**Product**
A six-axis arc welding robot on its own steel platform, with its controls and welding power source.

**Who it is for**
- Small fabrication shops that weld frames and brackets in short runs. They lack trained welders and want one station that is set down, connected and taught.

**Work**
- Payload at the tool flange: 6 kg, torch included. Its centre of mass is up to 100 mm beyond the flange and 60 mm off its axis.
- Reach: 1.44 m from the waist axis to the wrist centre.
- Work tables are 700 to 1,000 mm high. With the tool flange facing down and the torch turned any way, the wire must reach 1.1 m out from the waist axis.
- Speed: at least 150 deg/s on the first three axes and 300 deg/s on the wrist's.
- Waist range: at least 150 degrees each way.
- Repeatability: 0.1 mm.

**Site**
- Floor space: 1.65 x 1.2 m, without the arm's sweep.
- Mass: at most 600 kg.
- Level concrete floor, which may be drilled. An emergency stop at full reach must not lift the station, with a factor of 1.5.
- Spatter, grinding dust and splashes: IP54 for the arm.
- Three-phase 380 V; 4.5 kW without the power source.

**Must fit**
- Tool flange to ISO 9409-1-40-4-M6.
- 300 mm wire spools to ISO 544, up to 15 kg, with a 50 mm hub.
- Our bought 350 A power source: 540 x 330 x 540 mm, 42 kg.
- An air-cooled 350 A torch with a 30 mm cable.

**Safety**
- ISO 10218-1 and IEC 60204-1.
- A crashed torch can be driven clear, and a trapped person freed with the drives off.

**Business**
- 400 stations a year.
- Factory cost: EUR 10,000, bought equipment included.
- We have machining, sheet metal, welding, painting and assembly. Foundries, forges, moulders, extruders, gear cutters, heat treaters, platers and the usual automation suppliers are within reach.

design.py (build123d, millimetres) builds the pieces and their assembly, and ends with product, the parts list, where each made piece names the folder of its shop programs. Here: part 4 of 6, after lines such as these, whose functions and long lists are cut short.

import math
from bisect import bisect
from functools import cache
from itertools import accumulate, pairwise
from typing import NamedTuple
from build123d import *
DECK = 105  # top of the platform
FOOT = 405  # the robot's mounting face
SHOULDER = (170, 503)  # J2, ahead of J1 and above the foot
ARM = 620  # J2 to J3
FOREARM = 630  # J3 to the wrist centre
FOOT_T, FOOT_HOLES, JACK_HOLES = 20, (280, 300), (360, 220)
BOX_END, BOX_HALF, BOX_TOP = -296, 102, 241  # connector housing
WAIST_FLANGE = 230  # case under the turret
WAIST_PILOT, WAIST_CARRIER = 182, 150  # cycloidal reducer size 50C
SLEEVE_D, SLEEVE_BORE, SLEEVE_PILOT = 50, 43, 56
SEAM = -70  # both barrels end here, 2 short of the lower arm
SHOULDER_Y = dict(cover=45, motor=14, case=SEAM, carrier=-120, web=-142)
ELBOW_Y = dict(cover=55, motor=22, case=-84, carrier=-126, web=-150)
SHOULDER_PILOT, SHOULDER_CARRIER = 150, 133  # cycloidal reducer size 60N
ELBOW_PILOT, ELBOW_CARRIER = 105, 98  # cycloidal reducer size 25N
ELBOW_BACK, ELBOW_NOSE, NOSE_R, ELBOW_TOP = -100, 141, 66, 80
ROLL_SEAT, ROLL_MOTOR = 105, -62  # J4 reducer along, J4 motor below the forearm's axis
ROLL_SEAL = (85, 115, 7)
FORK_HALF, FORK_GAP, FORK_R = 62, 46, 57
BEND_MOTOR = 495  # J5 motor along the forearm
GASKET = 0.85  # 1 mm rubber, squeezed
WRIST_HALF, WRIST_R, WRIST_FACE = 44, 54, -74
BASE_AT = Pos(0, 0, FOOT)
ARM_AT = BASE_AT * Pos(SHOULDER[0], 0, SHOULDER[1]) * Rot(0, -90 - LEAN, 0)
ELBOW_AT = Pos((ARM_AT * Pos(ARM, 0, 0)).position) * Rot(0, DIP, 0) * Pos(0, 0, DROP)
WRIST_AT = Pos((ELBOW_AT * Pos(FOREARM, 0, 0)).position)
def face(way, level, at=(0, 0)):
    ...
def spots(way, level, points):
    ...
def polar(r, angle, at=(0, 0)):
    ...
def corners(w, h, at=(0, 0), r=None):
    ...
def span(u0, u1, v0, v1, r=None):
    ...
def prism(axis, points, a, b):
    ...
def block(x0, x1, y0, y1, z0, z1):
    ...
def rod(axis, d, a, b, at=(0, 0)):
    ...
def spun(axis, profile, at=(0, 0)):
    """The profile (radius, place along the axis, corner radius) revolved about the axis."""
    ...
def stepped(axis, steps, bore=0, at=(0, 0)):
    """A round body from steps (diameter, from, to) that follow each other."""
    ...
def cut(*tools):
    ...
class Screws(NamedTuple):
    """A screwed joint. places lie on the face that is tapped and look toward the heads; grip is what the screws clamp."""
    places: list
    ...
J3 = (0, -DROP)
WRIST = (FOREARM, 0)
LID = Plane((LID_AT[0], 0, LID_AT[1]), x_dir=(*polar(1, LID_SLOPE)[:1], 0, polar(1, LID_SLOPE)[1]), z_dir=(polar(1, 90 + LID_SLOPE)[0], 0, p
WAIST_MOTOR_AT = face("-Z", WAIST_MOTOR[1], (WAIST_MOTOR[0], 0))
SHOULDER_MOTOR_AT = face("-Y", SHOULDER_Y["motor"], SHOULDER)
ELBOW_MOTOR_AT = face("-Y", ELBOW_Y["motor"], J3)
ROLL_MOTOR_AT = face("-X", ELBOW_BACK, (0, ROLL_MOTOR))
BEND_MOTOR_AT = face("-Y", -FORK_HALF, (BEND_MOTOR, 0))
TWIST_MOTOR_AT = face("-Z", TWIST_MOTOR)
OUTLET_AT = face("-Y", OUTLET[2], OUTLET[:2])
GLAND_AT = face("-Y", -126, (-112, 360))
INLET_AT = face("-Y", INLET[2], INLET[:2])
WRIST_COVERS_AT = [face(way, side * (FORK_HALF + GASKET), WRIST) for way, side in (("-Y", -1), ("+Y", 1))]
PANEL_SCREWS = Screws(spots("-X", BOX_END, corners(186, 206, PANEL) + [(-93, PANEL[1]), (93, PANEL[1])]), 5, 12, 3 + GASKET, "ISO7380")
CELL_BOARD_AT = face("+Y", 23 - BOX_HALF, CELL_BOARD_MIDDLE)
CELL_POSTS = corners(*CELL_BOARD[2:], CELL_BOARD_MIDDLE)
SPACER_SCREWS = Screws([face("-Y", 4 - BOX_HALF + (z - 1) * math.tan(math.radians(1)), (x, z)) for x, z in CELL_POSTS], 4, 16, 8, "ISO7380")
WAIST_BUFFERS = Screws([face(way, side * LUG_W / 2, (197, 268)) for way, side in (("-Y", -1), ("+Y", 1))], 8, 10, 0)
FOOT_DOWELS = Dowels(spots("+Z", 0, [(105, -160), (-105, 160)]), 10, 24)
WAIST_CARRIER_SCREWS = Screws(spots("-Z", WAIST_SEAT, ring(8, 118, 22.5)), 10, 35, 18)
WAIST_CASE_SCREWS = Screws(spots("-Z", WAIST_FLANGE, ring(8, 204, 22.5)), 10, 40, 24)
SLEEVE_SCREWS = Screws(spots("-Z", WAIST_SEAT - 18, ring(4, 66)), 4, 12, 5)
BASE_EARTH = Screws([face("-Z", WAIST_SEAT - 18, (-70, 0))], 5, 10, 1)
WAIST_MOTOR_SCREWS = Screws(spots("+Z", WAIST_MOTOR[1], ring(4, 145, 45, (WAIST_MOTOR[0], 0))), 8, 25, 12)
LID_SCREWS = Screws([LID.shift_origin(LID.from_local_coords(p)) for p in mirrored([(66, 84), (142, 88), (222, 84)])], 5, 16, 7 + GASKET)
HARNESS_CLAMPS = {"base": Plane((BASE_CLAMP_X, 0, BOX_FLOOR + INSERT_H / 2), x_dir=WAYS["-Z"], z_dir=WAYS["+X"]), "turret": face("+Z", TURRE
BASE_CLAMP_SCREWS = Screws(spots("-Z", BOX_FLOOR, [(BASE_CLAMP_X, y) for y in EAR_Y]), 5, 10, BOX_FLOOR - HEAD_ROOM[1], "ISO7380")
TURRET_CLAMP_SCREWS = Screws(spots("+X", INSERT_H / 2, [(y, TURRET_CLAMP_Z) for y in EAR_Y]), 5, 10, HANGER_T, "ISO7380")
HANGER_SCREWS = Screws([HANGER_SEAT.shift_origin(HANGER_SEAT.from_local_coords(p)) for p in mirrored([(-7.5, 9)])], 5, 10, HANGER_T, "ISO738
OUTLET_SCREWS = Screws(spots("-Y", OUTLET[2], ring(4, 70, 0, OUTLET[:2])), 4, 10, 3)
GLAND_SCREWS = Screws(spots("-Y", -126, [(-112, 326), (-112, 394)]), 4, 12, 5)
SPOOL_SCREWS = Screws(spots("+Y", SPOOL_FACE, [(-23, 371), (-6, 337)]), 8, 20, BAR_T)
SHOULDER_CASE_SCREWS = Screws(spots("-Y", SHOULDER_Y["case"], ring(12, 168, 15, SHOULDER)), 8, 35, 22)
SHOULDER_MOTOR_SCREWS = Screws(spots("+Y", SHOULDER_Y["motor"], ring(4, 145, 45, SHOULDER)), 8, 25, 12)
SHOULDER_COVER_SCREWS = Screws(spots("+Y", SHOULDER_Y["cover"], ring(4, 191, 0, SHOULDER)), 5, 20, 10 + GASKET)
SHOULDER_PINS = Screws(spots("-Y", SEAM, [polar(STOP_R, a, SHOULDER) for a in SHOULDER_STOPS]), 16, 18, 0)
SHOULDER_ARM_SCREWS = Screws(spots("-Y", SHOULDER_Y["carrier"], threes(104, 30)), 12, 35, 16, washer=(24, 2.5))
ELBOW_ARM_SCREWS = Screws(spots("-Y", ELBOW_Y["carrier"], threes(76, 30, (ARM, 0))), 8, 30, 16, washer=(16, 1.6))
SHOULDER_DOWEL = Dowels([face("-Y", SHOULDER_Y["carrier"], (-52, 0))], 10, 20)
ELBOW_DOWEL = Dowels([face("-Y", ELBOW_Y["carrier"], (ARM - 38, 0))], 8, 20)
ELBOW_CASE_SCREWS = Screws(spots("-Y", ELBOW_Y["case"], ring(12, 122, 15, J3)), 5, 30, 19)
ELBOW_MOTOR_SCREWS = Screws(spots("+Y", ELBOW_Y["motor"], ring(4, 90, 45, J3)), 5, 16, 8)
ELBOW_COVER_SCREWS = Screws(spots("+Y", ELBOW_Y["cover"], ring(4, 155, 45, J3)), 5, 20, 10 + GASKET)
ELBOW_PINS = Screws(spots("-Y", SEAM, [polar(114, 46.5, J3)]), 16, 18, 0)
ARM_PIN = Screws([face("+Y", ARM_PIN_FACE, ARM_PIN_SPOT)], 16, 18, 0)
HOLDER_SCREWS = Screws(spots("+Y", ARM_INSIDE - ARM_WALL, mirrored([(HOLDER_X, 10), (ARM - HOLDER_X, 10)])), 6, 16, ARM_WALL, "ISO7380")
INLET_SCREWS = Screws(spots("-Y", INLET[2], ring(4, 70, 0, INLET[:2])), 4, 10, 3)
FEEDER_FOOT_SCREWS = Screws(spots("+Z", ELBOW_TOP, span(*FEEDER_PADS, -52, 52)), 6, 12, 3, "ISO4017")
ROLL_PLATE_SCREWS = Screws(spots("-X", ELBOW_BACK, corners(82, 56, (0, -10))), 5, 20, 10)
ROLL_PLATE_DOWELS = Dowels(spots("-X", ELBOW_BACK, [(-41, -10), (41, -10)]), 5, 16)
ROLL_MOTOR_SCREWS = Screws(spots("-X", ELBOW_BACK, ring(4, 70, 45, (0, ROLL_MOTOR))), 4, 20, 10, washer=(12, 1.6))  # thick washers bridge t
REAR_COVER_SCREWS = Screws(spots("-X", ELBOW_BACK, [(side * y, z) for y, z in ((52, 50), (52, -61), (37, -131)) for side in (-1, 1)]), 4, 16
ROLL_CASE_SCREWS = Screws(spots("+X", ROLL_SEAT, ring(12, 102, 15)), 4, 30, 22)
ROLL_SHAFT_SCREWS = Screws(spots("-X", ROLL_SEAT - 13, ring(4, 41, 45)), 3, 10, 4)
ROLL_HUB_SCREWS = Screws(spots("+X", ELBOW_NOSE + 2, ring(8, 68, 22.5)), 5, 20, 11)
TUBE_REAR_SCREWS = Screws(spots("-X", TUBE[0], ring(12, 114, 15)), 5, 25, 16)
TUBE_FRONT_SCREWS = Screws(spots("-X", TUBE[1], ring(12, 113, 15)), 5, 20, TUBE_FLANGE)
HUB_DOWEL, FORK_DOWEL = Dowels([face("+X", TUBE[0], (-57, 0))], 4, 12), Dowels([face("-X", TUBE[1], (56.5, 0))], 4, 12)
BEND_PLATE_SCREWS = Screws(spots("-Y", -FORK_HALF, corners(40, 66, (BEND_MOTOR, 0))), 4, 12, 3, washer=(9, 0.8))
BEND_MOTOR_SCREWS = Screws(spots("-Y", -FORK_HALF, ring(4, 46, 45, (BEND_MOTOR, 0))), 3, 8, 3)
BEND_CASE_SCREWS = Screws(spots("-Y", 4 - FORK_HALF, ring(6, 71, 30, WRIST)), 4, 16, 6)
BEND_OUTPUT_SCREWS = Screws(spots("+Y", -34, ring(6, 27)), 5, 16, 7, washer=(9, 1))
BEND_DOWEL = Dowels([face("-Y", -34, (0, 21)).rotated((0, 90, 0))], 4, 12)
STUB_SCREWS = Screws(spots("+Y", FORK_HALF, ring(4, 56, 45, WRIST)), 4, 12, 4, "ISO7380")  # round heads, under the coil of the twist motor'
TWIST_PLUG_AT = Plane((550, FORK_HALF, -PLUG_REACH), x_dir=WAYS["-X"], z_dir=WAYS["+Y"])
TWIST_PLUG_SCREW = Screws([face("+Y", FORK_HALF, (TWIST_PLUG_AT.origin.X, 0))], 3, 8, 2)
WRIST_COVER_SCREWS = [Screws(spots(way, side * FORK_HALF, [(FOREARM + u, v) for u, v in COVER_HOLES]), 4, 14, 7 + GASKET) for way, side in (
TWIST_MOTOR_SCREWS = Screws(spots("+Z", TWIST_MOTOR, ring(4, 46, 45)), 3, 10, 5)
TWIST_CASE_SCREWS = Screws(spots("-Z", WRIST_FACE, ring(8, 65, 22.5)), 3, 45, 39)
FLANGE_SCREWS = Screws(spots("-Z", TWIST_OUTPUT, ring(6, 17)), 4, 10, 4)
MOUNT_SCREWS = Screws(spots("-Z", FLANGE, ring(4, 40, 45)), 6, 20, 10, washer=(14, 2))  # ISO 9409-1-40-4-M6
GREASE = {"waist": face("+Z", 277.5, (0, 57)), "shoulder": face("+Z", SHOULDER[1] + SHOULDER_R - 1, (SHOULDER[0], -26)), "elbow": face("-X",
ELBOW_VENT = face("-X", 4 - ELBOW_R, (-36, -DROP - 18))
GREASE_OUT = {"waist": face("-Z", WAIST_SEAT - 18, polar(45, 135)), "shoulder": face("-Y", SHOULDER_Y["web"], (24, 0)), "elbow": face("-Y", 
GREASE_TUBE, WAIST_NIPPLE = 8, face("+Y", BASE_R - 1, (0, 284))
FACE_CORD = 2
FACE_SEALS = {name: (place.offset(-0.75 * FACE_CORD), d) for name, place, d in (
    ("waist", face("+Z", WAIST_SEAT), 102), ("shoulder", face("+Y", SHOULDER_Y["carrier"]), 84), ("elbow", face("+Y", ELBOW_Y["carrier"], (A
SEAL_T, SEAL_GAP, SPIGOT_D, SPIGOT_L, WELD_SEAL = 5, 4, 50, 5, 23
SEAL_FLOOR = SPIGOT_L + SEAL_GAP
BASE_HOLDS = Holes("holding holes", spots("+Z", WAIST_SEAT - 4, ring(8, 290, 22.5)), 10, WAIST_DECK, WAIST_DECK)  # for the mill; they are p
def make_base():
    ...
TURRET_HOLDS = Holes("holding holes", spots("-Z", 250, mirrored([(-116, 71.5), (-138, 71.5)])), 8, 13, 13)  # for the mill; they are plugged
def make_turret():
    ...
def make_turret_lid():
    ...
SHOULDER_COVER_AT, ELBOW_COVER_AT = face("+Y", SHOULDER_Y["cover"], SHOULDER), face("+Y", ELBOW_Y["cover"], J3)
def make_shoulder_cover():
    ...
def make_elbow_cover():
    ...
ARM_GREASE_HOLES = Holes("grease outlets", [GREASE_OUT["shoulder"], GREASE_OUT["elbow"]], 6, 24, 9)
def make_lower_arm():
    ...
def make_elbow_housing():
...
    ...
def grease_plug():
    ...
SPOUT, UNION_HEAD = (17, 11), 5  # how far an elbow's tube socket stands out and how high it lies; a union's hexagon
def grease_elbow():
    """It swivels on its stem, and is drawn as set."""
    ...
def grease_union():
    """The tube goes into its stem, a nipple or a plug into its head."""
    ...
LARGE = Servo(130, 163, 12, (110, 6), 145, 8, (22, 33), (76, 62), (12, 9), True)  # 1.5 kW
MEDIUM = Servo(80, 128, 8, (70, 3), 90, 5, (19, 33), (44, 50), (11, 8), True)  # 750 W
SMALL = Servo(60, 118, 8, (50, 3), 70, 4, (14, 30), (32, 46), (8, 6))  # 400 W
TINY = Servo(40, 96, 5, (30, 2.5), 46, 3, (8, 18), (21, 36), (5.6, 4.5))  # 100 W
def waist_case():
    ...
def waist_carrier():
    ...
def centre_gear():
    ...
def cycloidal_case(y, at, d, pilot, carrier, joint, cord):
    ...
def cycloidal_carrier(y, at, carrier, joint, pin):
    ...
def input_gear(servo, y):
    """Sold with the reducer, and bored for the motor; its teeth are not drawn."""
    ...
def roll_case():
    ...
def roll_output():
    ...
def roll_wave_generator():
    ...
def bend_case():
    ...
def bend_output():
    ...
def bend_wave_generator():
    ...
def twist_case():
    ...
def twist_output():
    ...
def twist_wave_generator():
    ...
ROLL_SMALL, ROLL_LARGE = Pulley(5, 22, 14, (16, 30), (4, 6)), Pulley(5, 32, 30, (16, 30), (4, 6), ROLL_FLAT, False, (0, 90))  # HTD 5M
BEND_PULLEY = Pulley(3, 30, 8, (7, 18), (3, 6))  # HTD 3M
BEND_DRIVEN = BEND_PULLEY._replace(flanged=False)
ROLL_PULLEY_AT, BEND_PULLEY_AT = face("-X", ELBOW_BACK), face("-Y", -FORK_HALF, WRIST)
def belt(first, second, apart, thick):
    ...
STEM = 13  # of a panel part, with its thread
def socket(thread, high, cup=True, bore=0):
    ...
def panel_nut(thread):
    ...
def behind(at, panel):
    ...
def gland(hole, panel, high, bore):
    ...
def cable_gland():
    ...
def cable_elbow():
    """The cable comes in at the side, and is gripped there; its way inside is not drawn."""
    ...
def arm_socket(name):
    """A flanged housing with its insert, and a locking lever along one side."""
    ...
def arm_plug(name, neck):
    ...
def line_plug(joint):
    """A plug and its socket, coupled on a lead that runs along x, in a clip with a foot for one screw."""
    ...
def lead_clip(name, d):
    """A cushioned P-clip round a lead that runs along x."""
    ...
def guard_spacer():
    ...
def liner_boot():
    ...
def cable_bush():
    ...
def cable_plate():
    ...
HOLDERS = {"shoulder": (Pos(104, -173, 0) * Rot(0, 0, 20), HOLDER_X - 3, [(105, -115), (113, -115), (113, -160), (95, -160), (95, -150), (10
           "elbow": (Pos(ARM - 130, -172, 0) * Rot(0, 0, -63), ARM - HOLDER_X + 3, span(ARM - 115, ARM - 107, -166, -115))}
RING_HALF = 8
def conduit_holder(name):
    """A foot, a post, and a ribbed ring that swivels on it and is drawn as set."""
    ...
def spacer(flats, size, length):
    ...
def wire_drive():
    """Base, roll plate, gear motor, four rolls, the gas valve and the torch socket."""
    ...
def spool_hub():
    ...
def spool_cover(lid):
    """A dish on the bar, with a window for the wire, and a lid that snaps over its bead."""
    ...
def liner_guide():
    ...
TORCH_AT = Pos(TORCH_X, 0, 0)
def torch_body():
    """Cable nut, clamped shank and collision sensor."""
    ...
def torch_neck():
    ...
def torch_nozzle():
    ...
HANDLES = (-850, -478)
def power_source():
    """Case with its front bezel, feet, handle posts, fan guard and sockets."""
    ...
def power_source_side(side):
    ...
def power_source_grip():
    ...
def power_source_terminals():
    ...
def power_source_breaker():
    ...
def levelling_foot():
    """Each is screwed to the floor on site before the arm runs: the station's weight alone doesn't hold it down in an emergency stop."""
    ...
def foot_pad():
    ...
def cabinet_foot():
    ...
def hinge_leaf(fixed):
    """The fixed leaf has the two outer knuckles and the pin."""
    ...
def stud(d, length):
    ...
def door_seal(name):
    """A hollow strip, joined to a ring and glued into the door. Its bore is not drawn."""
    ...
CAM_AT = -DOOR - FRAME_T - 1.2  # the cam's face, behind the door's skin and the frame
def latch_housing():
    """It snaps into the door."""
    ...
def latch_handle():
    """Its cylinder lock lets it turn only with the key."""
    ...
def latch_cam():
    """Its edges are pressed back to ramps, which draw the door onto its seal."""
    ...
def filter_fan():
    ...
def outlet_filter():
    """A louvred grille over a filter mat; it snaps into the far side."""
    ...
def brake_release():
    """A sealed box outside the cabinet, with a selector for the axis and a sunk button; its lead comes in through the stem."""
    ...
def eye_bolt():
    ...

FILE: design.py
def main_switch_plate():
    return unit([prism("Z", corners(66, 66, r=5), 0, 12), rod("Z", 22, -STEM, 0), rod("Z", 60, 12, 24)], [rod("Z", 6.1, -STEM - 1, 25)])


def switch_knob():
    return unit([rod("Z", 6, -STEM - SHEET, 24), rod("Z", 54, 24, 30), prism("Z", corners(14, 58, r=5), 30, 46)])


def contacts(w, h, deep):
    """It screws onto the stem of its knob or button."""
    return unit([prism("Z", corners(w, h, r=2), 0, deep)], [rod("Z", 22, -1, STEM)])


def push_button():
    return unit([stepped("Z", [(22, -STEM, 0), (29, 0, 9), (23, 9, 15)])])


def module(name):
    """A book-shaped unit on two ears, with its plugs in front."""
    w, h, deep, count, _ = MODULES[name]
    plugs = [block(-w / 4, w / 4, (v - 0.35) * h / (count + 0.4), (v + 0.35) * h / (count + 0.4), deep, deep + 12) for v in range(-(count // 2), count // 2 + 1)]
    return unit([block(-w / 2, w / 2, -h / 2, h / 2, 0, deep), block(-w / 2, w / 2, -h / 2 - 13, h / 2 + 13, 0, 2), *plugs], [rod("Z", 4.6, -1, 3, (0, side * (h / 2 + 7))) for side in (-1, 1)])


def transformer():
    low, (x, y) = CAB_FLOOR, TRANSFORMER
    return unit([prism("Z", corners(300, 174, TRANSFORMER), low, low + 3), block(x - 150, x + 150, y - 40, y + 40, low, low + TRANSFORMER_H),
                 *(prism("Z", corners(92, 130, (x + u, y), 20), low + 45, low + TRANSFORMER_H - 45) for u in (-100, 0, 100))], [rod("Z", 8, low - 1, low + 4, p) for p in TRANSFORMER_STUDS])


PENDANT_T, PENDANT_R = 62, 126


def pendant():
    """A round case with finger grooves, a panel of keys, a key switch and the cable's stem."""
    grooves = [rod("Z", 34, 8, PENDANT_T + 1, polar(PENDANT_R + 10, 90 + side * a)) for side in (-1, 1) for a in range(32, 125, 18)]
    keys = [rod("Z", 11, PENDANT_T - 1, PENDANT_T + 1.5, p) for p in [(82, v) for v in range(-48, 50, 16)] + [(u, -68) for u in range(-54, 60, 18)] + [(-84, 0)]]
    with BuildPart() as piece:
        add(spun("Z", [(0, 0), (PENDANT_R, 0, 14), (PENDANT_R, 40, 20), (PENDANT_R - 14, PENDANT_T, 5), (0, PENDANT_T)]))
        cut(*grooves, block(-140, 140, -140, PENDANT_SOLE, -1, 70), prism("Z", corners(132, 102, (0, -2), 3), PENDANT_T - 3, 70))
        add([*keys, rod("Z", 20, PENDANT_T - 1, PENDANT_T + 8, (-22, 80)), block(-24, -20, 71, 89, PENDANT_T + 7, PENDANT_T + 28), prism("Z", span(-52, 52, -124, -80, 14), 28, PENDANT_T - 2)])
    return piece.part


def pendant_screen():
    return unit([prism("Z", corners(132, 102, (0, -2), 3), PENDANT_T - 3, PENDANT_T - 1)])


def pendant_stop_button():
    return unit([spun("Z", [(0, PENDANT_T), (11, PENDANT_T), (11, PENDANT_T + 10), (17, PENDANT_T + 12), (17, PENDANT_T + 22, 5), (0, PENDANT_T + 24)], (34, 78))])


# ================================================================ assembly
HERE = Location()
FRAMES = {"frame": HERE, "base": BASE_AT, "turret": BASE_AT, "lower arm": ARM_AT, "elbow": ELBOW_AT, "forearm": ELBOW_AT, "wrist": WRIST_AT, "tool": WRIST_AT,
          **{f"{name} door": HERE for name in DOORS}}
M1, M2 = BASE_AT * WAIST_MOTOR_AT.location, BASE_AT * SHOULDER_MOTOR_AT.location
M3, M4, M5 = (ELBOW_AT * p.location for p in (ELBOW_MOTOR_AT, ROLL_MOTOR_AT, BEND_MOTOR_AT))
M6 = WRIST_AT * TWIST_MOTOR_AT.location
ROLL_IN, BEND_IN = ELBOW_AT * ROLL_PULLEY_AT.location, ELBOW_AT * BEND_PULLEY_AT.location
PANEL_AT = {name: BASE_AT * face("-X", PANEL_FACE, at).location for name, (at, _) in PANEL_HOLES.items()}
PORT_AT = {name: ELBOW_AT * face("-X", -FEEDER_X, at).location for name, (at, _) in FEEDER_PORTS.items()}
SOCKET_AT = {name: BASE_AT * face("-X", PANEL_FACE, at).location for name, (at, _, _) in ARM_SOCKETS.items()}
LID_ON, SHOULDER_COVER_ON, ELBOW_COVER_ON = (at * p.offset(GASKET).location for at, p in ((BASE_AT, LID), (BASE_AT, SHOULDER_COVER_AT), (ELBOW_AT, ELBOW_COVER_AT)))
REAR_ON = ELBOW_AT * Pos(-GASKET, 0, 0)
UNIONS = [PANEL_AT["gas"], REAR_ON * REAR_GAS.location, PORT_AT["gas"]]
GREASE_ELBOWS = [BASE_AT * GREASE_OUT["waist"].location * Rot(0, 0, -135), BASE_AT * GREASE["waist"].location * Rot(0, 0, 90)]
FLANGES_AT = [BASE_AT * OUTLET_AT.location, ELBOW_AT * INLET_AT.location]
CLIP_AT = {name: ELBOW_AT * at.location for name, (at, _) in ROLL_CLIPS.items()}
# The harness runs up through each seal, which is turned to suit its lay
SEALS_AT = [FLANGES_AT[0] * Pos(0, 0, -SEAL_FLOOR), FLANGES_AT[1] * Pos(0, 0, SEAL_T - SEAL_FLOOR) * Rot(180, 0, 97)]
CONDUIT_PLUGS_AT = [ARM_AT * HOLDERS[name][0] * face("+X", level).location * Rot(0, 0, lay) for name, level, lay in (("shoulder", RING_HALF - SEAL_T, 24.5), ("elbow", -RING_HALF, 24.5))]
LATCHES = [door.latch_at.location for door in DOORS.values()]
MAINS_AT, GUARD_AT, RELEASE_AT = (face("+Y", CAB_Y[1], at).location for at in (MAINS, GUARD, RELEASE))
CONTROL_AT = {name: face("-X", FRONT, at).location for name, at in CONTROLS.items()}
BOARD_SCREWS = Screws(spots("+Y", 23 - BOX_HALF, CELL_POSTS), 4, 8, 1.6, "ISO7045")
RELAY_SCREWS = Screws(spots("-X", BACKPLATE - 10 + SHEET, RELAY_POSTS), 3, 6, 1.6, "ISO7045")

# Name: the link that it is on, and its joint.
SCREWED = {
    "Foot bolt": ("frame", FOOT_BOLTS), "Connector plate screw": ("base", PANEL_SCREWS), "Spacer screw": ("base", SPACER_SCREWS), "Battery board screw": ("base", BOARD_SCREWS),
    "Waist carrier screw": ("base", WAIST_CARRIER_SCREWS), "Sleeve screw": ("base", SLEEVE_SCREWS), "Base earth screw": ("base", BASE_EARTH), "Socket screw": ("base", SOCKET_SCREWS),
    "Base clamp screw, thread lock": ("base", BASE_CLAMP_SCREWS), "Turret clamp screw, thread lock": ("turret", TURRET_CLAMP_SCREWS), "Hanger screw, thread lock": ("turret", HANGER_SCREWS),
    "Waist case screw": ("turret", WAIST_CASE_SCREWS), "Waist motor screw": ("turret", WAIST_MOTOR_SCREWS), "Lid screw": ("turret", LID_SCREWS),
    "Outlet screw, thread lock": ("turret", OUTLET_SCREWS), "Cable plate screw": ("turret", GLAND_SCREWS), "Spool bar screw, thread lock": ("turret", SPOOL_SCREWS), "Spool hub bolt": ("turret", SPOOL_BOLTS),
    "Liner guide screw": ("turret", GUIDE_SCREWS), "Shoulder case screw": ("turret", SHOULDER_CASE_SCREWS), "Shoulder motor screw": ("turret", SHOULDER_MOTOR_SCREWS),
    "Shoulder cover screw": ("turret", SHOULDER_COVER_SCREWS), "Shoulder carrier screw": ("lower arm", SHOULDER_ARM_SCREWS), "Elbow carrier screw": ("lower arm", ELBOW_ARM_SCREWS),
    "Conduit holder screw": ("lower arm", HOLDER_SCREWS),
    "Elbow case screw": ("elbow", ELBOW_CASE_SCREWS), "Elbow motor screw": ("elbow", ELBOW_MOTOR_SCREWS), "Elbow cover screw": ("elbow", ELBOW_COVER_SCREWS), "Inlet screw, thread lock": ("elbow", INLET_SCREWS),
    "Roll plate screw": ("elbow", ROLL_PLATE_SCREWS), "Roll motor screw, thread lock": ("elbow", ROLL_MOTOR_SCREWS), "Rear cover screw": ("elbow", REAR_COVER_SCREWS), "Roll case screw": ("elbow", ROLL_CASE_SCREWS),
    "Belt guard screw, thread lock": ("elbow", GUARD_SCREWS), "Lead clip screw, thread lock": ("elbow", CLIP_SCREWS),
    "Feeder foot bolt, thread lock": ("elbow", FEEDER_FOOT_SCREWS), "Wire drive screw": ("elbow", DRIVE_SCREWS), "Insulator screw": ("elbow", INSULATOR_SCREWS),
    "Feeder lid screw": ("elbow", FEEDER_SIDE_SCREWS[0]), "Feeder post screw": ("elbow", FEEDER_SIDE_SCREWS[1]),
    "Roll hub screw": ("forearm", ROLL_HUB_SCREWS), "Tube rear screw": ("forearm", TUBE_REAR_SCREWS), "Tube front screw": ("forearm", TUBE_FRONT_SCREWS),
    "Bend plate screw, thread lock": ("forearm", BEND_PLATE_SCREWS), "Bend motor screw": ("forearm", BEND_MOTOR_SCREWS), "Bend case screw": ("forearm", BEND_CASE_SCREWS), "Stub screw": ("forearm", STUB_SCREWS),
    "Belt cover screw": ("forearm", WRIST_COVER_SCREWS[0]), "Cable cover screw": ("forearm", WRIST_COVER_SCREWS[1]), "Connector clip screw": ("forearm", TWIST_PLUG_SCREW),
    "Bend output screw": ("wrist", BEND_OUTPUT_SCREWS), "Twist motor screw": ("wrist", TWIST_MOTOR_SCREWS), "Twist case screw": ("wrist", TWIST_CASE_SCREWS),
    "Tool flange screw": ("tool", FLANGE_SCREWS), "Torch mount screw": ("tool", MOUNT_SCREWS), "Torch bracket screw": ("tool", BRACKET_SCREWS), "Torch clamp screw": ("tool", JAW_SCREWS),
    "Hinge screw": ("frame", HINGE_SCREWS), "Cabinet foot screw": ("frame", CAB_FOOT_SCREWS), "Stand screw": ("frame", STAND_SCREWS), "Module screw": ("frame", MODULE_SCREWS),
    "Relay board screw": ("frame", RELAY_SCREWS), **{f"{name.capitalize()} door screw": (f"{name} door", joint) for name, joint in DOOR_SCREWS.items()},
}


def fitted(name):
    link, joint = SCREWED[name]
    return screws(FRAMES[link], joint)


def each(at, places, piece):
    return [at * (p.location if isinstance(p, Plane) else p) * piece for p in places]


def on(at, way, level, where=(0, 0)):
    return at * face(way, level, where).location


def leaves(fixed):
    return each(HERE, [on(HERE, "-Y", CAB_Y[0], (door.pin, z)) * Rot(0, 0, 180 * (fixed == (door.way > 0))) for door in DOORS.values() for z in door.hinges], hinge_leaf(fixed))


def mounted(name):
    return each(HERE, spots("-X", BACKPLATE, MODULES[name][4]), module(name))

if __name__ == "__main__":
    assembly = Compound(children=[
        HERE * make_platform(),  # Platform
        *each(HERE, BEAMS["Cross beam"][1], make_cross_beam()),  # Cross beam
        *each(HERE, BEAMS["Long beam"][1], make_long_beam()),  # Long beam
        *each(HERE, BEAMS["Short beam"][1], make_short_beam()),  # Short beam
        *each(HERE, spots("+Z", 0, FEET), levelling_foot()),  # Levelling foot
        *each(HERE, spots("+Z", 0, FEET), foot_pad()),  # Foot pad
        *each(HERE, spots("+Z", DECK - PLATFORM_T - FOOT_NUT, FEET), spacer(24, 16, FOOT_NUT)),  # Foot nut
        *each(HERE, spots("+Z", DECK - PLATFORM_T - FOOT_NUT - 14.8, FEET), spacer(24, 16, 14.8)),  # Foot lock nut
        *each(HERE, [HERE, Rot(0, 0, 180)], make_pedestal_half()),  # Pedestal half
        HERE * make_pedestal_top(),  # Pedestal top
        *each(HERE, STOPS_AT, make_welder_stop()),  # Welder stop
        *each(HERE, spots("+Z", FOOT + FOOT_T, corners(*FOOT_HOLES)), washer(17, 30, 3)),  # Foot washer
        *fitted("Foot bolt"),  # Foot bolt
        dowels(BASE_AT, FOOT_DOWELS)[0],  # Foot dowel
        diamond_pin(BASE_AT, FOOT_DOWELS, 1),  # Foot diamond pin

        BASE_AT * make_base(),  # Base
        *each(BASE_AT, [p.offset(-1) for p in BASE_HOLDS.places], set_screw(10, 10)),  # Deck plug, thread lock
        *each(HERE, GREASE_ELBOWS, grease_elbow()),  # Grease elbow
        PANEL_AT["grease"] * grease_union(),  # Grease outlet union
        PANEL_AT["grease"] * Pos(0, 0, UNION_HEAD) * grease_plug(),  # Grease plug
        face_ring(BASE_AT, "waist"),  # Waist carrier O-ring
        BASE_AT * make_connector_gasket(),  # Connector gasket
        BASE_AT * make_connector_plate(),  # Connector plate
        *fitted("Connector plate screw"),  # Connector plate screw
        SOCKET_AT["power"] * arm_socket("power"),  # Arm socket
        SOCKET_AT["power"] * arm_plug("power", 38),  # Arm plug
        SOCKET_AT["encoder"] * arm_socket("encoder"),  # Encoder socket
        SOCKET_AT["encoder"] * arm_plug("encoder", 28),  # Encoder plug
        *fitted("Socket screw"),  # Socket screw
        PANEL_AT["weld"] * socket(25, 22),  # Welding socket
        PANEL_AT["signal"] * socket(25, 14),  # Signal socket
        PANEL_AT["feeder"] * socket(20, 9),  # Base feeder socket
        PANEL_AT["spare"] * socket(20, 5, False),  # Blanking plug
        *each(HERE, UNIONS, socket(12, 13, bore=4)),  # Gas union
        PANEL_AT["lamp"] * socket(12, 10, False),  # Servo lamp
        *[behind(at, 3) * panel_nut(25) for at in (PANEL_AT["weld"], PANEL_AT["signal"], GUARD_AT, RELEASE_AT)],  # Large panel nut
        *[behind(at, panel) * panel_nut(20) for at, panel in ((PANEL_AT["feeder"], 3), (REAR_ON * REAR_SOCKET.location, 4), (PANEL_AT["spare"], 3))],  # Medium panel nut
        *[behind(at, panel) * panel_nut(12) for at, panel in zip([*UNIONS, PANEL_AT["lamp"], PANEL_AT["grease"]], (3, 4, SHEET, 3, 3))],  # Small panel nut
        *each(BASE_AT, spots("+Y", 7 - BOX_HALF, CELL_POSTS), spacer(7, 4, 16)),  # Board spacer
        *fitted("Spacer screw"),  # Spacer screw
        BASE_AT * CELL_BOARD_AT.location * make_battery_board(),  # Battery board
        *fitted("Battery board screw"),  # Battery board screw
        BASE_AT * make_cable_sleeve(),  # Cable sleeve
        on(BASE_AT, "+Z", SLEEVE_RING) * o_ring(SLEEVE_PILOT, 2),  # Sleeve O-ring
        *fitted("Sleeve screw"),  # Sleeve screw
        *each(BASE_AT, BASE_EARTH.places, washer(5.3, 10, 1)),  # Base earth washer
        *fitted("Base earth screw"),  # Base earth screw
        BASE_AT * waist_carrier(),  # Waist reducer carrier
        *fitted("Waist carrier screw"),  # Waist carrier screw
        *each(BASE_AT, HARNESS_CLAMPS.values(), make_harness_clamp()),  # Harness clamp
        *each(BASE_AT, HARNESS_CLAMPS.values(), make_harness_clamp_insert()),  # Harness clamp insert
        *[BASE_AT * at.location * p.location * clinch_nut(5) for at in HARNESS_CLAMPS.values() for p in SADDLE_NUTS],  # Harness clamp nut
        *fitted("Base clamp screw, thread lock"),  # Base clamp screw, thread lock
        *fitted("Turret clamp screw, thread lock"),  # Turret clamp screw, thread lock
        BASE_AT * make_clamp_hanger(),  # Clamp hanger
        *fitted("Hanger screw, thread lock"),  # Hanger screw, thread lock

        BASE_AT * waist_case(),  # Waist reducer case
        on(BASE_AT, "+Z", WAIST_FLANGE + 8) * o_ring(WAIST_PILOT, 3),  # Waist O-ring
        *fitted("Waist case screw"),  # Waist case screw
        BASE_AT * centre_gear(),  # Waist centre gear
        on(BASE_AT, "+Z", 268) * bearing_ring(60, 78, 10, True),  # Centre bearing inner ring
        on(BASE_AT, "+Z", 268) * bearing_ring(60, 78, 10, False),  # Centre bearing outer ring
        on(BASE_AT, "-Z", 287) * lip_seal(SLEEVE_D, 65, 8),  # Waist lip seal
        BASE_AT * make_turret(),  # Turret
        *each(BASE_AT, [p.offset(-2.5) for p in TURRET_HOLDS.places], set_screw(8, 8)),  # Floor plug, thread lock
        *each(BASE_AT, WAIST_BUFFERS.places, buffer(25, 14, WAIST_BUFFERS)),  # Waist buffer
        *[motor_ring(at, LARGE, 2) for at in (M1, M2)],  # Large motor O-ring
        M1 * LARGE.stator(),  # Waist motor
        M1 * LARGE.brake(),  # Waist brake
        M1 * LARGE.encoder(180),  # Waist encoder
        M1 * LARGE.spindle(),  # Waist rotor
        M1 * unit([LARGE.key()]),  # Waist key
        M1 * make_waist_pinion(),  # Waist pinion
        on(M1, "+Z", 34) * washer(6.6, 28, 3),  # Pinion washer
        on(M1, "+Z", 37) * screw("ISO4762", 6, 16),  # Pinion screw, thread lock
        *fitted("Waist motor screw"),  # Waist motor screw
        LID_ON * make_lid_gasket(),  # Lid gasket
        LID_ON * make_turret_lid(),  # Turret lid
        *fitted("Lid screw"),  # Lid screw
        BASE_AT * WAIST_NIPPLE.location * grease_union(),  # Grease inlet union
        *each(BASE_AT, [WAIST_NIPPLE.offset(UNION_HEAD), GREASE["shoulder"]], grease_nipple()),  # Grease nipple
        *each(HERE, SEALS_AT, make_harness_seal()),  # Harness seal
        *each(HERE, FLANGES_AT, make_conduit_flange()),  # Conduit flange
        *[at * p.location * set_screw(4, 8) for at in FLANGES_AT for p in CONDUIT_GRIPS],  # Conduit set screw, thread lock
        *fitted("Outlet screw, thread lock"),  # Outlet screw, thread lock
        BASE_AT * GLAND_AT.offset(-SEAL_GAP).location * make_welding_cable_seal(),  # Welding cable seal
        BASE_AT * GLAND_AT.location * cable_plate(),  # Cable plate
        *fitted("Cable plate screw"),  # Cable plate screw
        BASE_AT * make_lower_spool_bar(),  # Lower spool bar
        BASE_AT * make_upper_spool_bar(),  # Upper spool bar
        BASE_AT * spool_cover(False),  # Spool cover
        BASE_AT * spool_cover(True),  # Spool lid
        BASE_AT * spool_hub(),  # Spool hub
        BASE_AT * liner_guide(),  # Liner guide
        *fitted("Spool bar screw, thread lock"),  # Spool bar screw, thread lock
        *fitted("Spool hub bolt"),  # Spool hub bolt
        *fitted("Liner guide screw"),  # Liner guide screw

        BASE_AT * cycloidal_case(SHOULDER_Y, SHOULDER, 183, SHOULDER_PILOT, SHOULDER_CARRIER, SHOULDER_CASE_SCREWS, 3),  # Shoulder reducer case
        on(BASE_AT, "+Y", SEAM + 8, SHOULDER) * o_ring(SHOULDER_PILOT, 3),  # Shoulder O-ring
        *fitted("Shoulder case screw"),  # Shoulder case screw
        M2 * LARGE.stator(),  # Shoulder motor
        M2 * LARGE.brake(),  # Shoulder brake
        M2 * LARGE.encoder(180),  # Shoulder encoder
        M2 * LARGE.spindle(),  # Shoulder rotor
        M2 * unit([LARGE.key()]),  # Shoulder key
        M2 * input_gear(LARGE, SHOULDER_Y),  # Shoulder input gear
        on(M2, "+Z", LARGE.shaft[1] + 30) * screw("ISO4762", 6, 40),  # Shoulder gear screw, thread lock
        *fitted("Shoulder motor screw"),  # Shoulder motor screw
        SHOULDER_COVER_ON * make_shoulder_gasket(),  # Shoulder gasket
        SHOULDER_COVER_ON * make_shoulder_cover(),  # Shoulder cover
        *fitted("Shoulder cover screw"),  # Shoulder cover screw
        *each(BASE_AT, SHOULDER_PINS.places, buffer(22, 24, SHOULDER_PINS)),  # Shoulder stop pin
        ARM_AT * cycloidal_carrier(SHOULDER_Y, (0, 0), SHOULDER_CARRIER, SHOULDER_ARM_SCREWS, SHOULDER_DOWEL),  # Shoulder reducer carrier
        ARM_AT * make_lower_arm(),  # Lower arm
        *fitted("Shoulder carrier screw"),  # Shoulder carrier screw
        *washers(ARM_AT, SHOULDER_ARM_SCREWS),  # Shoulder washer
        diamond_pin(ARM_AT, SHOULDER_DOWEL),  # Shoulder dowel
        face_ring(ARM_AT, "shoulder"),  # Shoulder carrier O-ring
        ARM_AT * cycloidal_carrier(ELBOW_Y, (ARM, 0), ELBOW_CARRIER, ELBOW_ARM_SCREWS, ELBOW_DOWEL),  # Elbow reducer carrier
        *fitted("Elbow carrier screw"),  # Elbow carrier screw
        *washers(ARM_AT, ELBOW_ARM_SCREWS),  # Elbow washer
        diamond_pin(ARM_AT, ELBOW_DOWEL),  # Elbow dowel
        face_ring(ARM_AT, "elbow"),  # Elbow carrier O-ring
        *each(ARM_AT, ARM_GREASE_HOLES.places, grease_plug()),  # Grease plug
        ARM_AT * conduit_holder("shoulder"),  # Shoulder conduit holder
        ARM_AT * conduit_holder("elbow"),  # Elbow conduit holder
        *each(HERE, CONDUIT_PLUGS_AT, make_conduit_plug()),  # Conduit plug
        *fitted("Conduit holder screw"),  # Conduit holder screw

        ELBOW_AT * make_elbow_housing(),  # Elbow housing
        ELBOW_AT * cycloidal_case(ELBOW_Y, J3, 133, ELBOW_PILOT, ELBOW_CARRIER, ELBOW_CASE_SCREWS, 1.5),  # Elbow reducer case
        on(ELBOW_AT, "+Y", ELBOW_Y["case"] + 8, J3) * o_ring(ELBOW_PILOT, 1.5),  # Elbow O-ring
        *fitted("Elbow case screw"),  # Elbow case screw
        motor_ring(M3, MEDIUM, 1.5),  # Medium motor O-ring
        M3 * MEDIUM.stator(),  # Elbow motor
        M3 * MEDIUM.brake(),  # Elbow brake
        M3 * MEDIUM.encoder(),  # Elbow encoder
        M3 * MEDIUM.spindle(),  # Elbow rotor
        M3 * unit([MEDIUM.key()]),  # Elbow key
        M3 * input_gear(MEDIUM, ELBOW_Y),  # Elbow input gear
        on(M3, "+Z", MEDIUM.shaft[1] + 30) * screw("ISO4762", 6, 40),  # Elbow gear screw, thread lock
        *fitted("Elbow motor screw"),  # Elbow motor screw
        ELBOW_COVER_ON * make_elbow_gasket(),  # Elbow gasket
        ELBOW_COVER_ON * make_elbow_cover(),  # Elbow cover
        *fitted("Elbow cover screw"),  # Elbow cover screw
        *each(ELBOW_AT, ELBOW_PINS.places, buffer(22, 24, ELBOW_PINS)),  # Elbow stop pin
        *each(ARM_AT, ARM_PIN.places, buffer(22, 24, ARM_PIN)),  # Arm stop pin
        ELBOW_AT * GREASE["elbow"].location * grease_nipple(),  # Grease nipple
        ELBOW_AT * ELBOW_VENT.location * grease_plug(),  # Vent plug
        *fitted("Inlet screw, thread lock"),  # Inlet screw, thread lock

        ELBOW_AT * roll_case(),  # Roll reducer case
        *fitted("Roll case screw"),  # Roll case screw
        on(ELBOW_AT, "-X", ELBOW_NOSE) * lip_seal(*ROLL_SEAL),  # Roll lip seal
        ELBOW_AT * roll_wave_generator(),  # Roll wave generator
        ELBOW_AT * make_roll_shaft(),  # Roll shaft
        *screws(ELBOW_AT, ROLL_SHAFT_SCREWS),  # Roll shaft screw, thread lock
        on(ELBOW_AT, "+X", ROLL_PULLEYS[0] - 1) * washer(GUARD_D + 0.1, GUARD_D + 1.96, 10),  # Guard bush
        ROLL_IN * bearing_ring(30, 42, 7, True),  # Roll bearing inner ring
        ROLL_IN * bearing_ring(30, 42, 7, False),  # Roll bearing outer ring
        ELBOW_AT * make_roll_motor_plate(),  # Roll motor plate
        *fitted("Roll plate screw"),  # Roll plate screw
        dowels(ELBOW_AT, ROLL_PLATE_DOWELS)[0],  # Roll plate dowel
        diamond_pin(ELBOW_AT, ROLL_PLATE_DOWELS, 1),  # Roll plate diamond pin
        M4 * SMALL.stator(tapped=True),  # Roll motor
        M4 * SMALL.brake(),  # Roll brake
        M4 * SMALL.encoder(-90),  # Roll encoder
        M4 * SMALL.spindle(),  # Roll rotor
        *fitted("Roll motor screw, thread lock"),  # Roll motor screw, thread lock
        *washers(ELBOW_AT, ROLL_MOTOR_SCREWS),  # Roll motor washer
        M4 * ROLL_SMALL.solid(),  # Roll motor pulley
        ROLL_IN * ROLL_LARGE.solid(),  # Roll shaft pulley
        *[*ROLL_SMALL.set_screws(M4), *ROLL_LARGE.set_screws(ROLL_IN)],  # Roll set screw, thread lock
        ROLL_IN * Rot(0, 0, 90) * belt(ROLL_LARGE, ROLL_SMALL, -ROLL_MOTOR, 1.8),  # Roll belt
        *each(ELBOW_AT, spots("-X", ELBOW_BACK - ROLL_PLATE_T, GUARD_POSTS), guard_spacer()),  # Guard spacer, thread lock
        ELBOW_AT * make_roll_belt_guard(),  # Roll belt guard
        *fitted("Belt guard screw, thread lock"),  # Belt guard screw, thread lock
        *[behind(ELBOW_AT * p.location, SHEET) * clinch_nut(4) for p in CLIP_SCREWS.places],  # Clip nut
        CLIP_AT["plug"] * line_plug(CLIP_SCREWS),  # Roll connector
        CLIP_AT["motor"] * lead_clip("motor", HARNESS["roll"][0]),  # Motor lead clip
        CLIP_AT["wrist"] * lead_clip("wrist", 2 * HARNESS["bend"][0]),  # Wrist lead clip
        *fitted("Lead clip screw, thread lock"),  # Lead clip screw, thread lock
        ELBOW_AT * make_rear_gasket(),  # Rear gasket
        REAR_ON * make_rear_cover(),  # Rear cover
        *fitted("Rear cover screw"),  # Rear cover screw
        REAR_ON * REAR_SOCKET.location * socket(20, 30),  # Elbow feeder socket

        ELBOW_AT * make_feeder_bracket(),  # Feeder bracket
        *fitted("Feeder foot bolt, thread lock"),  # Feeder foot bolt, thread lock
        *each(ELBOW_AT, [p.location * Rot(180, 0, 0) for p in INSULATOR_SCREWS.places], clinch_nut(5)),  # Bracket nut
        ELBOW_AT * make_feeder_frame(),  # Feeder frame
        ELBOW_AT * make_feeder_roof(),  # Feeder roof
        ELBOW_AT * Rot(0, 0, 180) * make_feeder_side(),  # Feeder back
        ELBOW_AT * make_feeder_side(),  # Feeder lid
        *each(ELBOW_AT, spots("+Y", -FEEDER_Y, FEEDER_POSTS), spacer(7, 4, 2 * FEEDER_Y)),  # Feeder post
        *fitted("Feeder post screw"),  # Feeder post screw
        *fitted("Feeder lid screw"),  # Feeder lid screw
        ELBOW_AT * wire_drive(),  # Wire drive
        *fitted("Wire drive screw"),  # Wire drive screw
        ELBOW_AT * make_drive_insulator(),  # Drive insulator
        *fitted("Insulator screw"),  # Insulator screw
        on(ELBOW_AT, "+X", FEEDER_X, (0, WIRE_Z)) * gland(TORCH_PORT, SHEET, 10, 42),  # Torch socket bush
        PORT_AT["liner"] * liner_boot(),  # Liner boot
        *each(HERE, [PORT_AT["weld"], PORT_AT["spare"]], gland(26, SHEET, 5, WELD_D + 0.5)),  # Feeder grommet
        PORT_AT["control"] * gland(14, SHEET, 22, 8.4),  # Feeder gland

        ELBOW_AT * roll_output(),  # Roll reducer output
        ELBOW_AT * make_roll_hub(),  # Roll hub
        *fitted("Roll hub screw"),  # Roll hub screw
        ELBOW_AT * make_guard_tube(),  # Guard tube
        on(ELBOW_AT, "-X", GUARD_TUBE[0]) * cable_bush(),  # Guard tube bush
        ELBOW_AT * make_forearm_tube(),  # Forearm tube
        *fitted("Tube rear screw"),  # Tube rear screw
        *fitted("Tube front screw"),  # Tube front screw
        *[diamond_pin(ELBOW_AT, pin) for pin in (HUB_DOWEL, FORK_DOWEL)],  # Tube dowel
        ELBOW_AT * make_wrist_fork(),  # Wrist fork
        ELBOW_AT * make_bend_motor_plate(),  # Bend motor plate
        *fitted("Bend plate screw, thread lock"),  # Bend plate screw, thread lock
        *washers(ELBOW_AT, BEND_PLATE_SCREWS),  # Bend plate washer
        M5 * TINY.stator(tapped=True),  # Bend motor
        M5 * TINY.brake(),  # Bend brake
        M5 * TINY.encoder(180),  # Bend encoder
        M5 * TINY.spindle(),  # Bend rotor
        *fitted("Bend motor screw"),  # Bend motor screw
        M5 * BEND_PULLEY.solid(),  # Bend motor pulley
        BEND_IN * BEND_DRIVEN.solid(),  # Bend input pulley
        *[*BEND_PULLEY.set_screws(M5), *BEND_DRIVEN.set_screws(BEND_IN)],  # Bend set screw, thread lock
        M5 * belt(BEND_PULLEY, BEND_PULLEY, FOREARM - BEND_MOTOR, 1.3),  # Bend belt
        ELBOW_AT * bend_case(),  # Bend reducer case
        ELBOW_AT * bend_wave_generator(),  # Bend wave generator
        *fitted("Bend case screw"),  # Bend case screw
        ELBOW_AT * STUB_AT * make_wrist_stub(),  # Wrist stub
        *fitted("Stub screw"),  # Stub screw
        on(ELBOW_AT, "+Y", FORK_GAP + 6, WRIST) * cable_bush(),  # Stub bush
        ELBOW_AT * STUB_AT * v_ring(),  # Bend V-ring
        ELBOW_AT * TWIST_PLUG_AT.location * line_plug(TWIST_PLUG_SCREW),  # Twist connector
        *fitted("Connector clip screw"),  # Connector clip screw
        on(WRIST_AT, "-Y", WRIST_HALF) * bearing_ring(25, 37, 7, True),  # Wrist bearing inner ring
        on(WRIST_AT, "-Y", WRIST_HALF) * bearing_ring(25, 37, 7, False),  # Wrist bearing outer ring
        *each(ELBOW_AT, WRIST_COVERS_AT, make_wrist_gasket()),  # Wrist gasket
        *each(ELBOW_AT, WRIST_COVERS_AT, make_wrist_cover()),  # Wrist cover
        *fitted("Belt cover screw"),  # Belt cover screw
        *fitted("Cable cover screw"),  # Cable cover screw

        WRIST_AT * make_wrist_body(),  # Wrist body
        WRIST_AT * bend_output(),  # Bend reducer output
        *fitted("Bend output screw"),  # Bend output screw
        *washers(WRIST_AT, BEND_OUTPUT_SCREWS),  # Bend washer
        diamond_pin(WRIST_AT, BEND_DOWEL),  # Bend dowel
        WRIST_AT * make_twist_housing(),  # Twist housing
        M6 * TINY.stator(),  # Twist motor
        M6 * TINY.brake(),  # Twist brake
        M6 * TINY.encoder(-90),  # Twist encoder
        M6 * TINY.spindle(),  # Twist rotor
        *fitted("Twist motor screw"),  # Twist motor screw
        M6 * twist_wave_generator(),  # Twist wave generator
        on(M6, "+X", 8.5, (0, 11)) * set_screw(3, 5),  # Twist set screw, thread lock
        WRIST_AT * twist_case(),  # Twist reducer case
        WRIST_AT * make_twist_cap(),  # Twist cap
        on(WRIST_AT, "+Z", CAP_Z[0]) * lip_seal(*TWIST_SEAL),  # Twist lip seal
        *fitted("Twist case screw"),  # Twist case screw
        WRIST_AT * twist_output(),  # Twist reducer output
        WRIST_AT * make_tool_flange(),  # Tool flange
        *fitted("Tool flange screw"),  # Tool flange screw
        WRIST_AT * make_insulating_disc(),  # Insulating disc
        on(WRIST_AT, "+Z", DISC_FACE - 6, TOOL_PIN) * dowel(6, 16),  # Tool pin
        WRIST_AT * make_torch_mount(),  # Torch mount
        *fitted("Torch mount screw"),  # Torch mount screw
        *each(WRIST_AT, [p.offset(MOUNT_SCREWS.grip) for p in MOUNT_SCREWS.places], insulating_bush()),  # Insulating bush
        dowels(WRIST_AT, BRACKET_DOWELS)[0],  # Bracket dowel
        diamond_pin(WRIST_AT, BRACKET_DOWELS, 1),  # Bracket diamond pin
        WRIST_AT * make_torch_bracket(),  # Torch bracket
        *fitted("Torch bracket screw"),  # Torch bracket screw
        WRIST_AT * make_inner_clamp_jaw(),  # Inner torch clamp
        WRIST_AT * make_outer_clamp_jaw(),  # Outer torch clamp
        *fitted("Torch clamp screw"),  # Torch clamp screw
        WRIST_AT * TORCH_AT * torch_body(),  # Torch body
        WRIST_AT * TORCH_AT * torch_neck(),  # Torch neck
        WRIST_AT * TORCH_AT * torch_nozzle(),  # Torch nozzle

        HERE * make_cabinet_pan(),  # Cabinet pan
        HERE * make_cabinet_hood(),  # Cabinet hood
        HERE * make_control_strip(),  # Control strip
        HERE * make_mounting_plate(),  # Mounting plate
        HERE * make_upper_door(),  # Upper door
        HERE * make_lower_door(),  # Lower door
        HERE * make_rear_door(),  # Rear door
        *leaves(True),  # Fixed hinge leaf
        *leaves(False),  # Door hinge leaf
        *fitted("Hinge screw"),  # Hinge screw
        *fitted("Upper door screw"),  # Upper door screw
        *fitted("Lower door screw"),  # Lower door screw
        *fitted("Rear door screw"),  # Rear door screw
        *each(HERE, LATCHES, latch_housing()),  # Latch housing
        *each(HERE, LATCHES, latch_handle()),  # Latch handle
        *each(HERE, LATCHES, latch_cam()),  # Latch cam
        *[on(at, "-Z", CAM_AT - 3) * screw("ISO7045", 5, 8) for at in LATCHES],  # Cam screw, thread lock
        HERE * make_front_frame(),  # Front frame
        HERE * make_rear_frame(),  # Rear frame
        HERE * door_seal("upper"),  # Upper door seal
        HERE * door_seal("lower"),  # Lower door seal
        HERE * door_seal("rear"),  # Rear door seal
        *each(HERE, [door.earth_at for door in DOORS.values()], stud(4, 10)),  # Door earth stud
        *each(HERE, [door.earth_at.offset(SHEET) for door in DOORS.values()], spacer(7, 4, 3.2)),  # Door earth nut
        *each(HERE, spots("+Z", 0, CAB_FEET), cabinet_foot()),  # Cabinet foot
        *fitted("Cabinet foot screw"),  # Cabinet foot screw
        on(HERE, "-Y", CAB_Y[0], FILTER) * filter_fan(),  # Filter fan

        on(HERE, "+Y", CAB_Y[1], AIR_OUTLET) * Rot(0, 0, 180) * outlet_filter(),  # Outlet filter
        *each(HERE, spots("+Z", CAB_Z[1], EYES), eye_bolt()),  # Eye bolt
        *[Pos(*p, CAB_Z[1] - SHEET) * Rot(0, 0, a) * make_lifting_bar() for p, a in zip(EYES, (0, 180))],  # Lifting bar
        *each(HERE, spots("-Z", CAB_Z[1] - SHEET - LIFT_T, EYES), spacer(13, 8, 6.8)),  # Eye nut
        *each(HERE, spots("+Z", CAB_Z[0], EARTHS), stud(6, 16)),  # Earth stud
        *each(HERE, spots("+Z", CAB_FLOOR, EARTHS), spacer(10, 6, 5.2)),  # Earth nut
        MAINS_AT * socket(40, 30),  # Mains inlet
        behind(MAINS_AT, PAN_T) * panel_nut(40),  # Mains inlet nut
        GUARD_AT * socket(25, 14),  # Guard socket
        behind(CONTROL_AT["switch"], SHEET) * contacts(52, 60, 60),  # Main switch
        *[behind(CONTROL_AT[name], SHEET) * contacts(30, 36, 40) for name in ("start", "stop")],  # Contact block
        CONTROL_AT["switch"] * main_switch_plate(),  # Main switch plate
        CONTROL_AT["switch"] * switch_knob(),  # Main switch knob
        CONTROL_AT["start"] * push_button(),  # Start button
        CONTROL_AT["stop"] * push_button(),  # Stop button
        *[on(HERE, "-Z", CAB_Z[0], CAB_GLANDS[name]) * cable_elbow() for name in ARM_SOCKETS],  # Cable elbow
        *[on(HERE, "+Z", CAB_FLOOR, CAB_GLANDS[name]) * panel_nut(40) for name in ARM_SOCKETS],  # Cable elbow nut
        *[on(HERE, "+Z", CAB_FLOOR, CAB_GLANDS[name]) * cable_gland() for name in ("pendant", "welder")],  # Cabinet gland
        *[on(HERE, "-Z", CAB_Z[0], CAB_GLANDS[name]) * panel_nut(16) for name in ("pendant", "welder")],  # Gland nut
        *mounted("large"),  # Large servo drive
        *mounted("medium"),  # Medium servo drive
        *mounted("small"),  # Small servo drive
        *mounted("controller"),  # Motion controller
        *mounted("supply"),  # Control supply
        *mounted("contactor"),  # Contactor
        *mounted("breaker"),  # Drive breaker
        *mounted("control breaker"),  # Control breaker
        *mounted("safety"),  # Safety relay
        RELEASE_AT * brake_release(),  # Brake release unit
        *fitted("Module screw"),  # Module screw
        HERE * transformer(),  # Transformer
        *each(HERE, spots("+Z", CAB_Z[0], TRANSFORMER_STUDS), stud(6, 16)),  # Transformer stud
        *each(HERE, spots("+Z", CAB_FLOOR + 3, TRANSFORMER_STUDS), washer(6.4, 12, 1.6)),  # Transformer washer
        *each(HERE, spots("+Z", CAB_FLOOR + 4.6, TRANSFORMER_STUDS), spacer(10, 6, 5.2)),  # Transformer nut
        *each(HERE, spots("-X", BACKPLATE + SHEET, RELAY_POSTS), washer(3, 4.2, 10)),  # Relay standoff
        RELAY_BOARD_AT.location * make_relay_board(),  # Relay board
        *fitted("Relay board screw"),  # Relay board screw
        HERE * make_pendant_stand(),  # Pendant stand
        *fitted("Stand screw"),  # Stand screw
        PENDANT_AT.location * pendant(),  # Pendant
        PENDANT_AT.location * pendant_screen(),  # Pendant screen
        PENDANT_AT.location * pendant_stop_button(),  # Emergency stop button

        HERE * power_source(),  # Power source
        HERE * power_source_side(-1),  # Power source near panel
        HERE * power_source_side(1),  # Power source far panel
        *each(HERE, [Pos(x, 0, 0) for x in HANDLES], power_source_grip()),  # Power source grip
        HERE * power_source_terminals(),  # Power source terminal cover
        HERE * power_source_breaker(),  # Power source breaker
    ])

    # ============================================================ product
    GREEN, GREY, WHITE, BLACK = "#7fd13b paint", "#8d9088 paint", "#dcdedb paint", "black paint"
    A356, BAR, DC01, S235 = "aluminium A356", "aluminium 6061-T6", "steel DC01", "mild steel S235"

    def made(material, finish, *names):
        return {name: {"folder": name.lower().replace(" ", "_"), "material": material, "finish": finish} for name in names}

    def bought(what, finish=None, grams=None, material=None, threads=None):
        return {k: v for k, v in dict(bought=what, finish=finish, grams=grams, material=material, threads=threads).items() if v}

    def motor(axis, servo, watts, newton_metres, brake, grams, tapped=False):
        what = f"AC servo motor {watts} W {newton_metres} N m, {servo.side} flange, with 24 V spring brake {brake} N m and 23-bit absolute encoder ({axis.lower()})"
        return {f"{axis} motor": bought(what, BLACK, round(0.55 * grams), threads=servo.threads() if tapped else None), f"{axis} brake": bought(what, "dark grey paint", round(0.17 * grams)),
                f"{axis} encoder": bought(what, "#b0231c plastic", round(0.04 * grams)), f"{axis} rotor": bought(what, "steel", round(0.24 * grams), threads=servo.end_thread() if servo.keyed else None)}

    def parts_of(what, **parts):
        return {name.replace("_", " "): bought(what, *rest) for name, rest in parts.items()}

    pieces = {
        **made("cast iron", GREEN, "Base"), **made("ductile iron", GREEN, "Turret"),
        **made(A356, GREEN, "Turret lid", "Shoulder cover", "Lower arm", "Elbow housing", "Elbow cover", "Rear cover", "Wrist fork", "Wrist cover", "Wrist body"),
        **made(BAR, GREEN, "Conduit flange", "Roll hub", "Forearm tube", "Twist housing", "Twist cap"),
        **made(BAR, "aluminium", "Roll motor plate", "Torch mount", "Inner torch clamp", "Outer torch clamp"), **made("aluminium 5052-H32", "aluminium", "Torch bracket"),
        **made("steel C45", "blackened steel", "Cable sleeve", "Roll shaft", "Wrist stub"), **made("alloy steel 42CrMo4", "blackened steel", "Tool flange"),
        **made("case-hardening steel 16MnCr5", "steel", "Waist pinion"), **made("stainless steel 304", "stainless steel", "Guard tube"),
        **made(S235, GREY, "Platform", *BEAMS, "Pedestal half", "Pedestal top", "Welder stop"), **made(S235, BLACK, "Connector plate", "Lower spool bar", "Upper spool bar"),
        **made("phenolic laminate", "black plastic", "Insulating disc", "Drive insulator"), **made(S235, "zinc steel", "Bend motor plate"), **made(DC01, "zinc steel", "Roll belt guard"), **made(S235, WHITE, "Feeder bracket", "Lifting bar"),
        **made("rubber NBR", "black rubber", "Wrist gasket", "Connector gasket", "Lid gasket", "Shoulder gasket", "Elbow gasket", "Rear gasket", "Harness seal", "Conduit plug", "Welding cable seal"),
        **made(S235, "zinc steel", "Harness clamp", "Clamp hanger"), **made("rubber NBR", "black rubber", "Harness clamp insert"),
        **made(DC01, WHITE, "Feeder frame", "Feeder roof", "Feeder lid", "Feeder back", "Cabinet pan", "Cabinet hood", "Control strip", "Mounting plate", "Front frame", "Rear frame"),
        **made(DC01, GREEN, "Upper door", "Lower door", "Rear door"), **made(DC01, BLACK, "Pendant stand"), **made("FR4", "green", "Battery board", "Relay board"),
        **{name: bought(joint.standard, "blackened steel" if joint.kind == "ISO4762" else "zinc steel") for name, (_, joint) in SCREWED.items()},
        **motor("Waist", LARGE, 1500, 7.2, 12, 6900), **motor("Shoulder", LARGE, 1500, 7.2, 12, 6900), **motor("Elbow", MEDIUM, 750, 2.4, 3.8, 2900),
        **motor("Roll", SMALL, 400, 1.27, 1.6, 1500, True), **motor("Bend", TINY, 100, 0.32, 0.38, 620, True), **motor("Twist", TINY, 100, 0.32, 0.38, 620),
        **parts_of("hollow cycloidal reducer RV-50C 32.54:1 with angular contact main bearings and centre gear", Waist_reducer_case=("steel", 5600),
                   Waist_reducer_carrier=("steel", 7600, None, WAIST_CARRIER_SCREWS.threads()), Waist_centre_gear=("steel", 1500)),
        **parts_of("cycloidal reducer RV-60N 102.17:1 with angular contact main bearings and input gear", Shoulder_reducer_case=("steel", 2700),
                   Shoulder_reducer_carrier=("steel", 6200, None, SHOULDER_ARM_SCREWS.threads()), Shoulder_input_gear=("steel", 300)),
        **parts_of("cycloidal reducer RV-25N 107.66:1 with angular contact main bearings and input gear", Elbow_reducer_case=("steel", 1100),
                   Elbow_reducer_carrier=("steel", 2700, None, ELBOW_ARM_SCREWS.threads()), Elbow_input_gear=("steel", 330)),
        **parts_of("hollow strain wave reducer size 25 50:1 with crossed roller bearing", Roll_reducer_case=("steel", 620),
                   Roll_reducer_output=("steel", 580, None, ROLL_HUB_SCREWS.threads()), Roll_wave_generator=("steel", 240, None, ROLL_SHAFT_SCREWS.threads())),
        **parts_of("strain wave reducer size 17 80:1 with crossed roller bearing and input shaft", Bend_reducer_case=("steel", 300),
                   Bend_reducer_output=("steel", 280, None, BEND_OUTPUT_SCREWS.threads()), Bend_wave_generator=("steel", 60)),
        **parts_of("strain wave reducer size 14 50:1 with crossed roller bearing", Twist_reducer_case=(GREEN, 290), Twist_reducer_output=("steel", 160, None, FLANGE_SCREWS.threads()),
                   Twist_wave_generator=("steel", 70, None, [{"male": False, "d": 3, "pitch": 0.5, "from": [4, 0, 11], "to": [9, 0, 11]}])),
        **parts_of("ball bearing 6812, 60 x 78 x 10", Centre_bearing_inner_ring=("steel", 40), Centre_bearing_outer_ring=("steel", 65)),
        **parts_of("ball bearing 6806-2RS, 30 x 42 x 7", Roll_bearing_inner_ring=("steel", 10), Roll_bearing_outer_ring=("steel", 16)),
        **parts_of("ball bearing 6805-2RS, 25 x 37 x 7", Wrist_bearing_inner_ring=("steel", 8), Wrist_bearing_outer_ring=("steel", 14)),
        **{name: bought(f"radial lip seal {size}", "black rubber", grams, "rubber FKM") for name, size, grams in (("Waist lip seal", "50 x 65 x 8", 18), ("Roll lip seal", "85 x 115 x 7", 45), ("Twist lip seal", "50 x 56 x 4", 3))},
        **{name: bought(f"ORING {pilot - 1.6 * cord:g}x{cord:g}", material="rubber NBR") for name, pilot, cord in (("Waist O-ring", WAIST_PILOT, 3), ("Shoulder O-ring", SHOULDER_PILOT, 3), ("Elbow O-ring", ELBOW_PILOT, 1.5),
                                                                                                                     ("Sleeve O-ring", SLEEVE_PILOT, 2))},
        **{name: bought(f"ORING {size.pilot[0]}x{cord}", material="rubber NBR") for name, size, cord in (("Large motor O-ring", LARGE, 2), ("Medium motor O-ring", MEDIUM, 1.5))},
        **{f"{name.capitalize()} carrier O-ring": bought(f"ORING {d - 2 * FACE_CORD}x{FACE_CORD}", material="rubber NBR") for name, (_, d) in FACE_SEALS.items()},
        "Bend V-ring": bought("V-ring axial seal 28 x 43 x 3", "black rubber", 3, "rubber FKM"),
        **{name: bought(pins.standard) for name, pins in (("Foot dowel", FOOT_DOWELS), ("Roll plate dowel", ROLL_PLATE_DOWELS), ("Bracket dowel", BRACKET_DOWELS))},
        **{name: bought(f"hardened and ground diamond locating pin {pins.d} p6 x {pins.length}", "steel", grams)
           for name, pins, grams in (("Foot diamond pin", FOOT_DOWELS, 12), ("Shoulder dowel", SHOULDER_DOWEL, 10), ("Elbow dowel", ELBOW_DOWEL, 6.3),
                                     ("Roll plate diamond pin", ROLL_PLATE_DOWELS, 2), ("Tube dowel", HUB_DOWEL, 1), ("Bend dowel", BEND_DOWEL, 1), ("Bracket diamond pin", BRACKET_DOWELS, 1.3))},
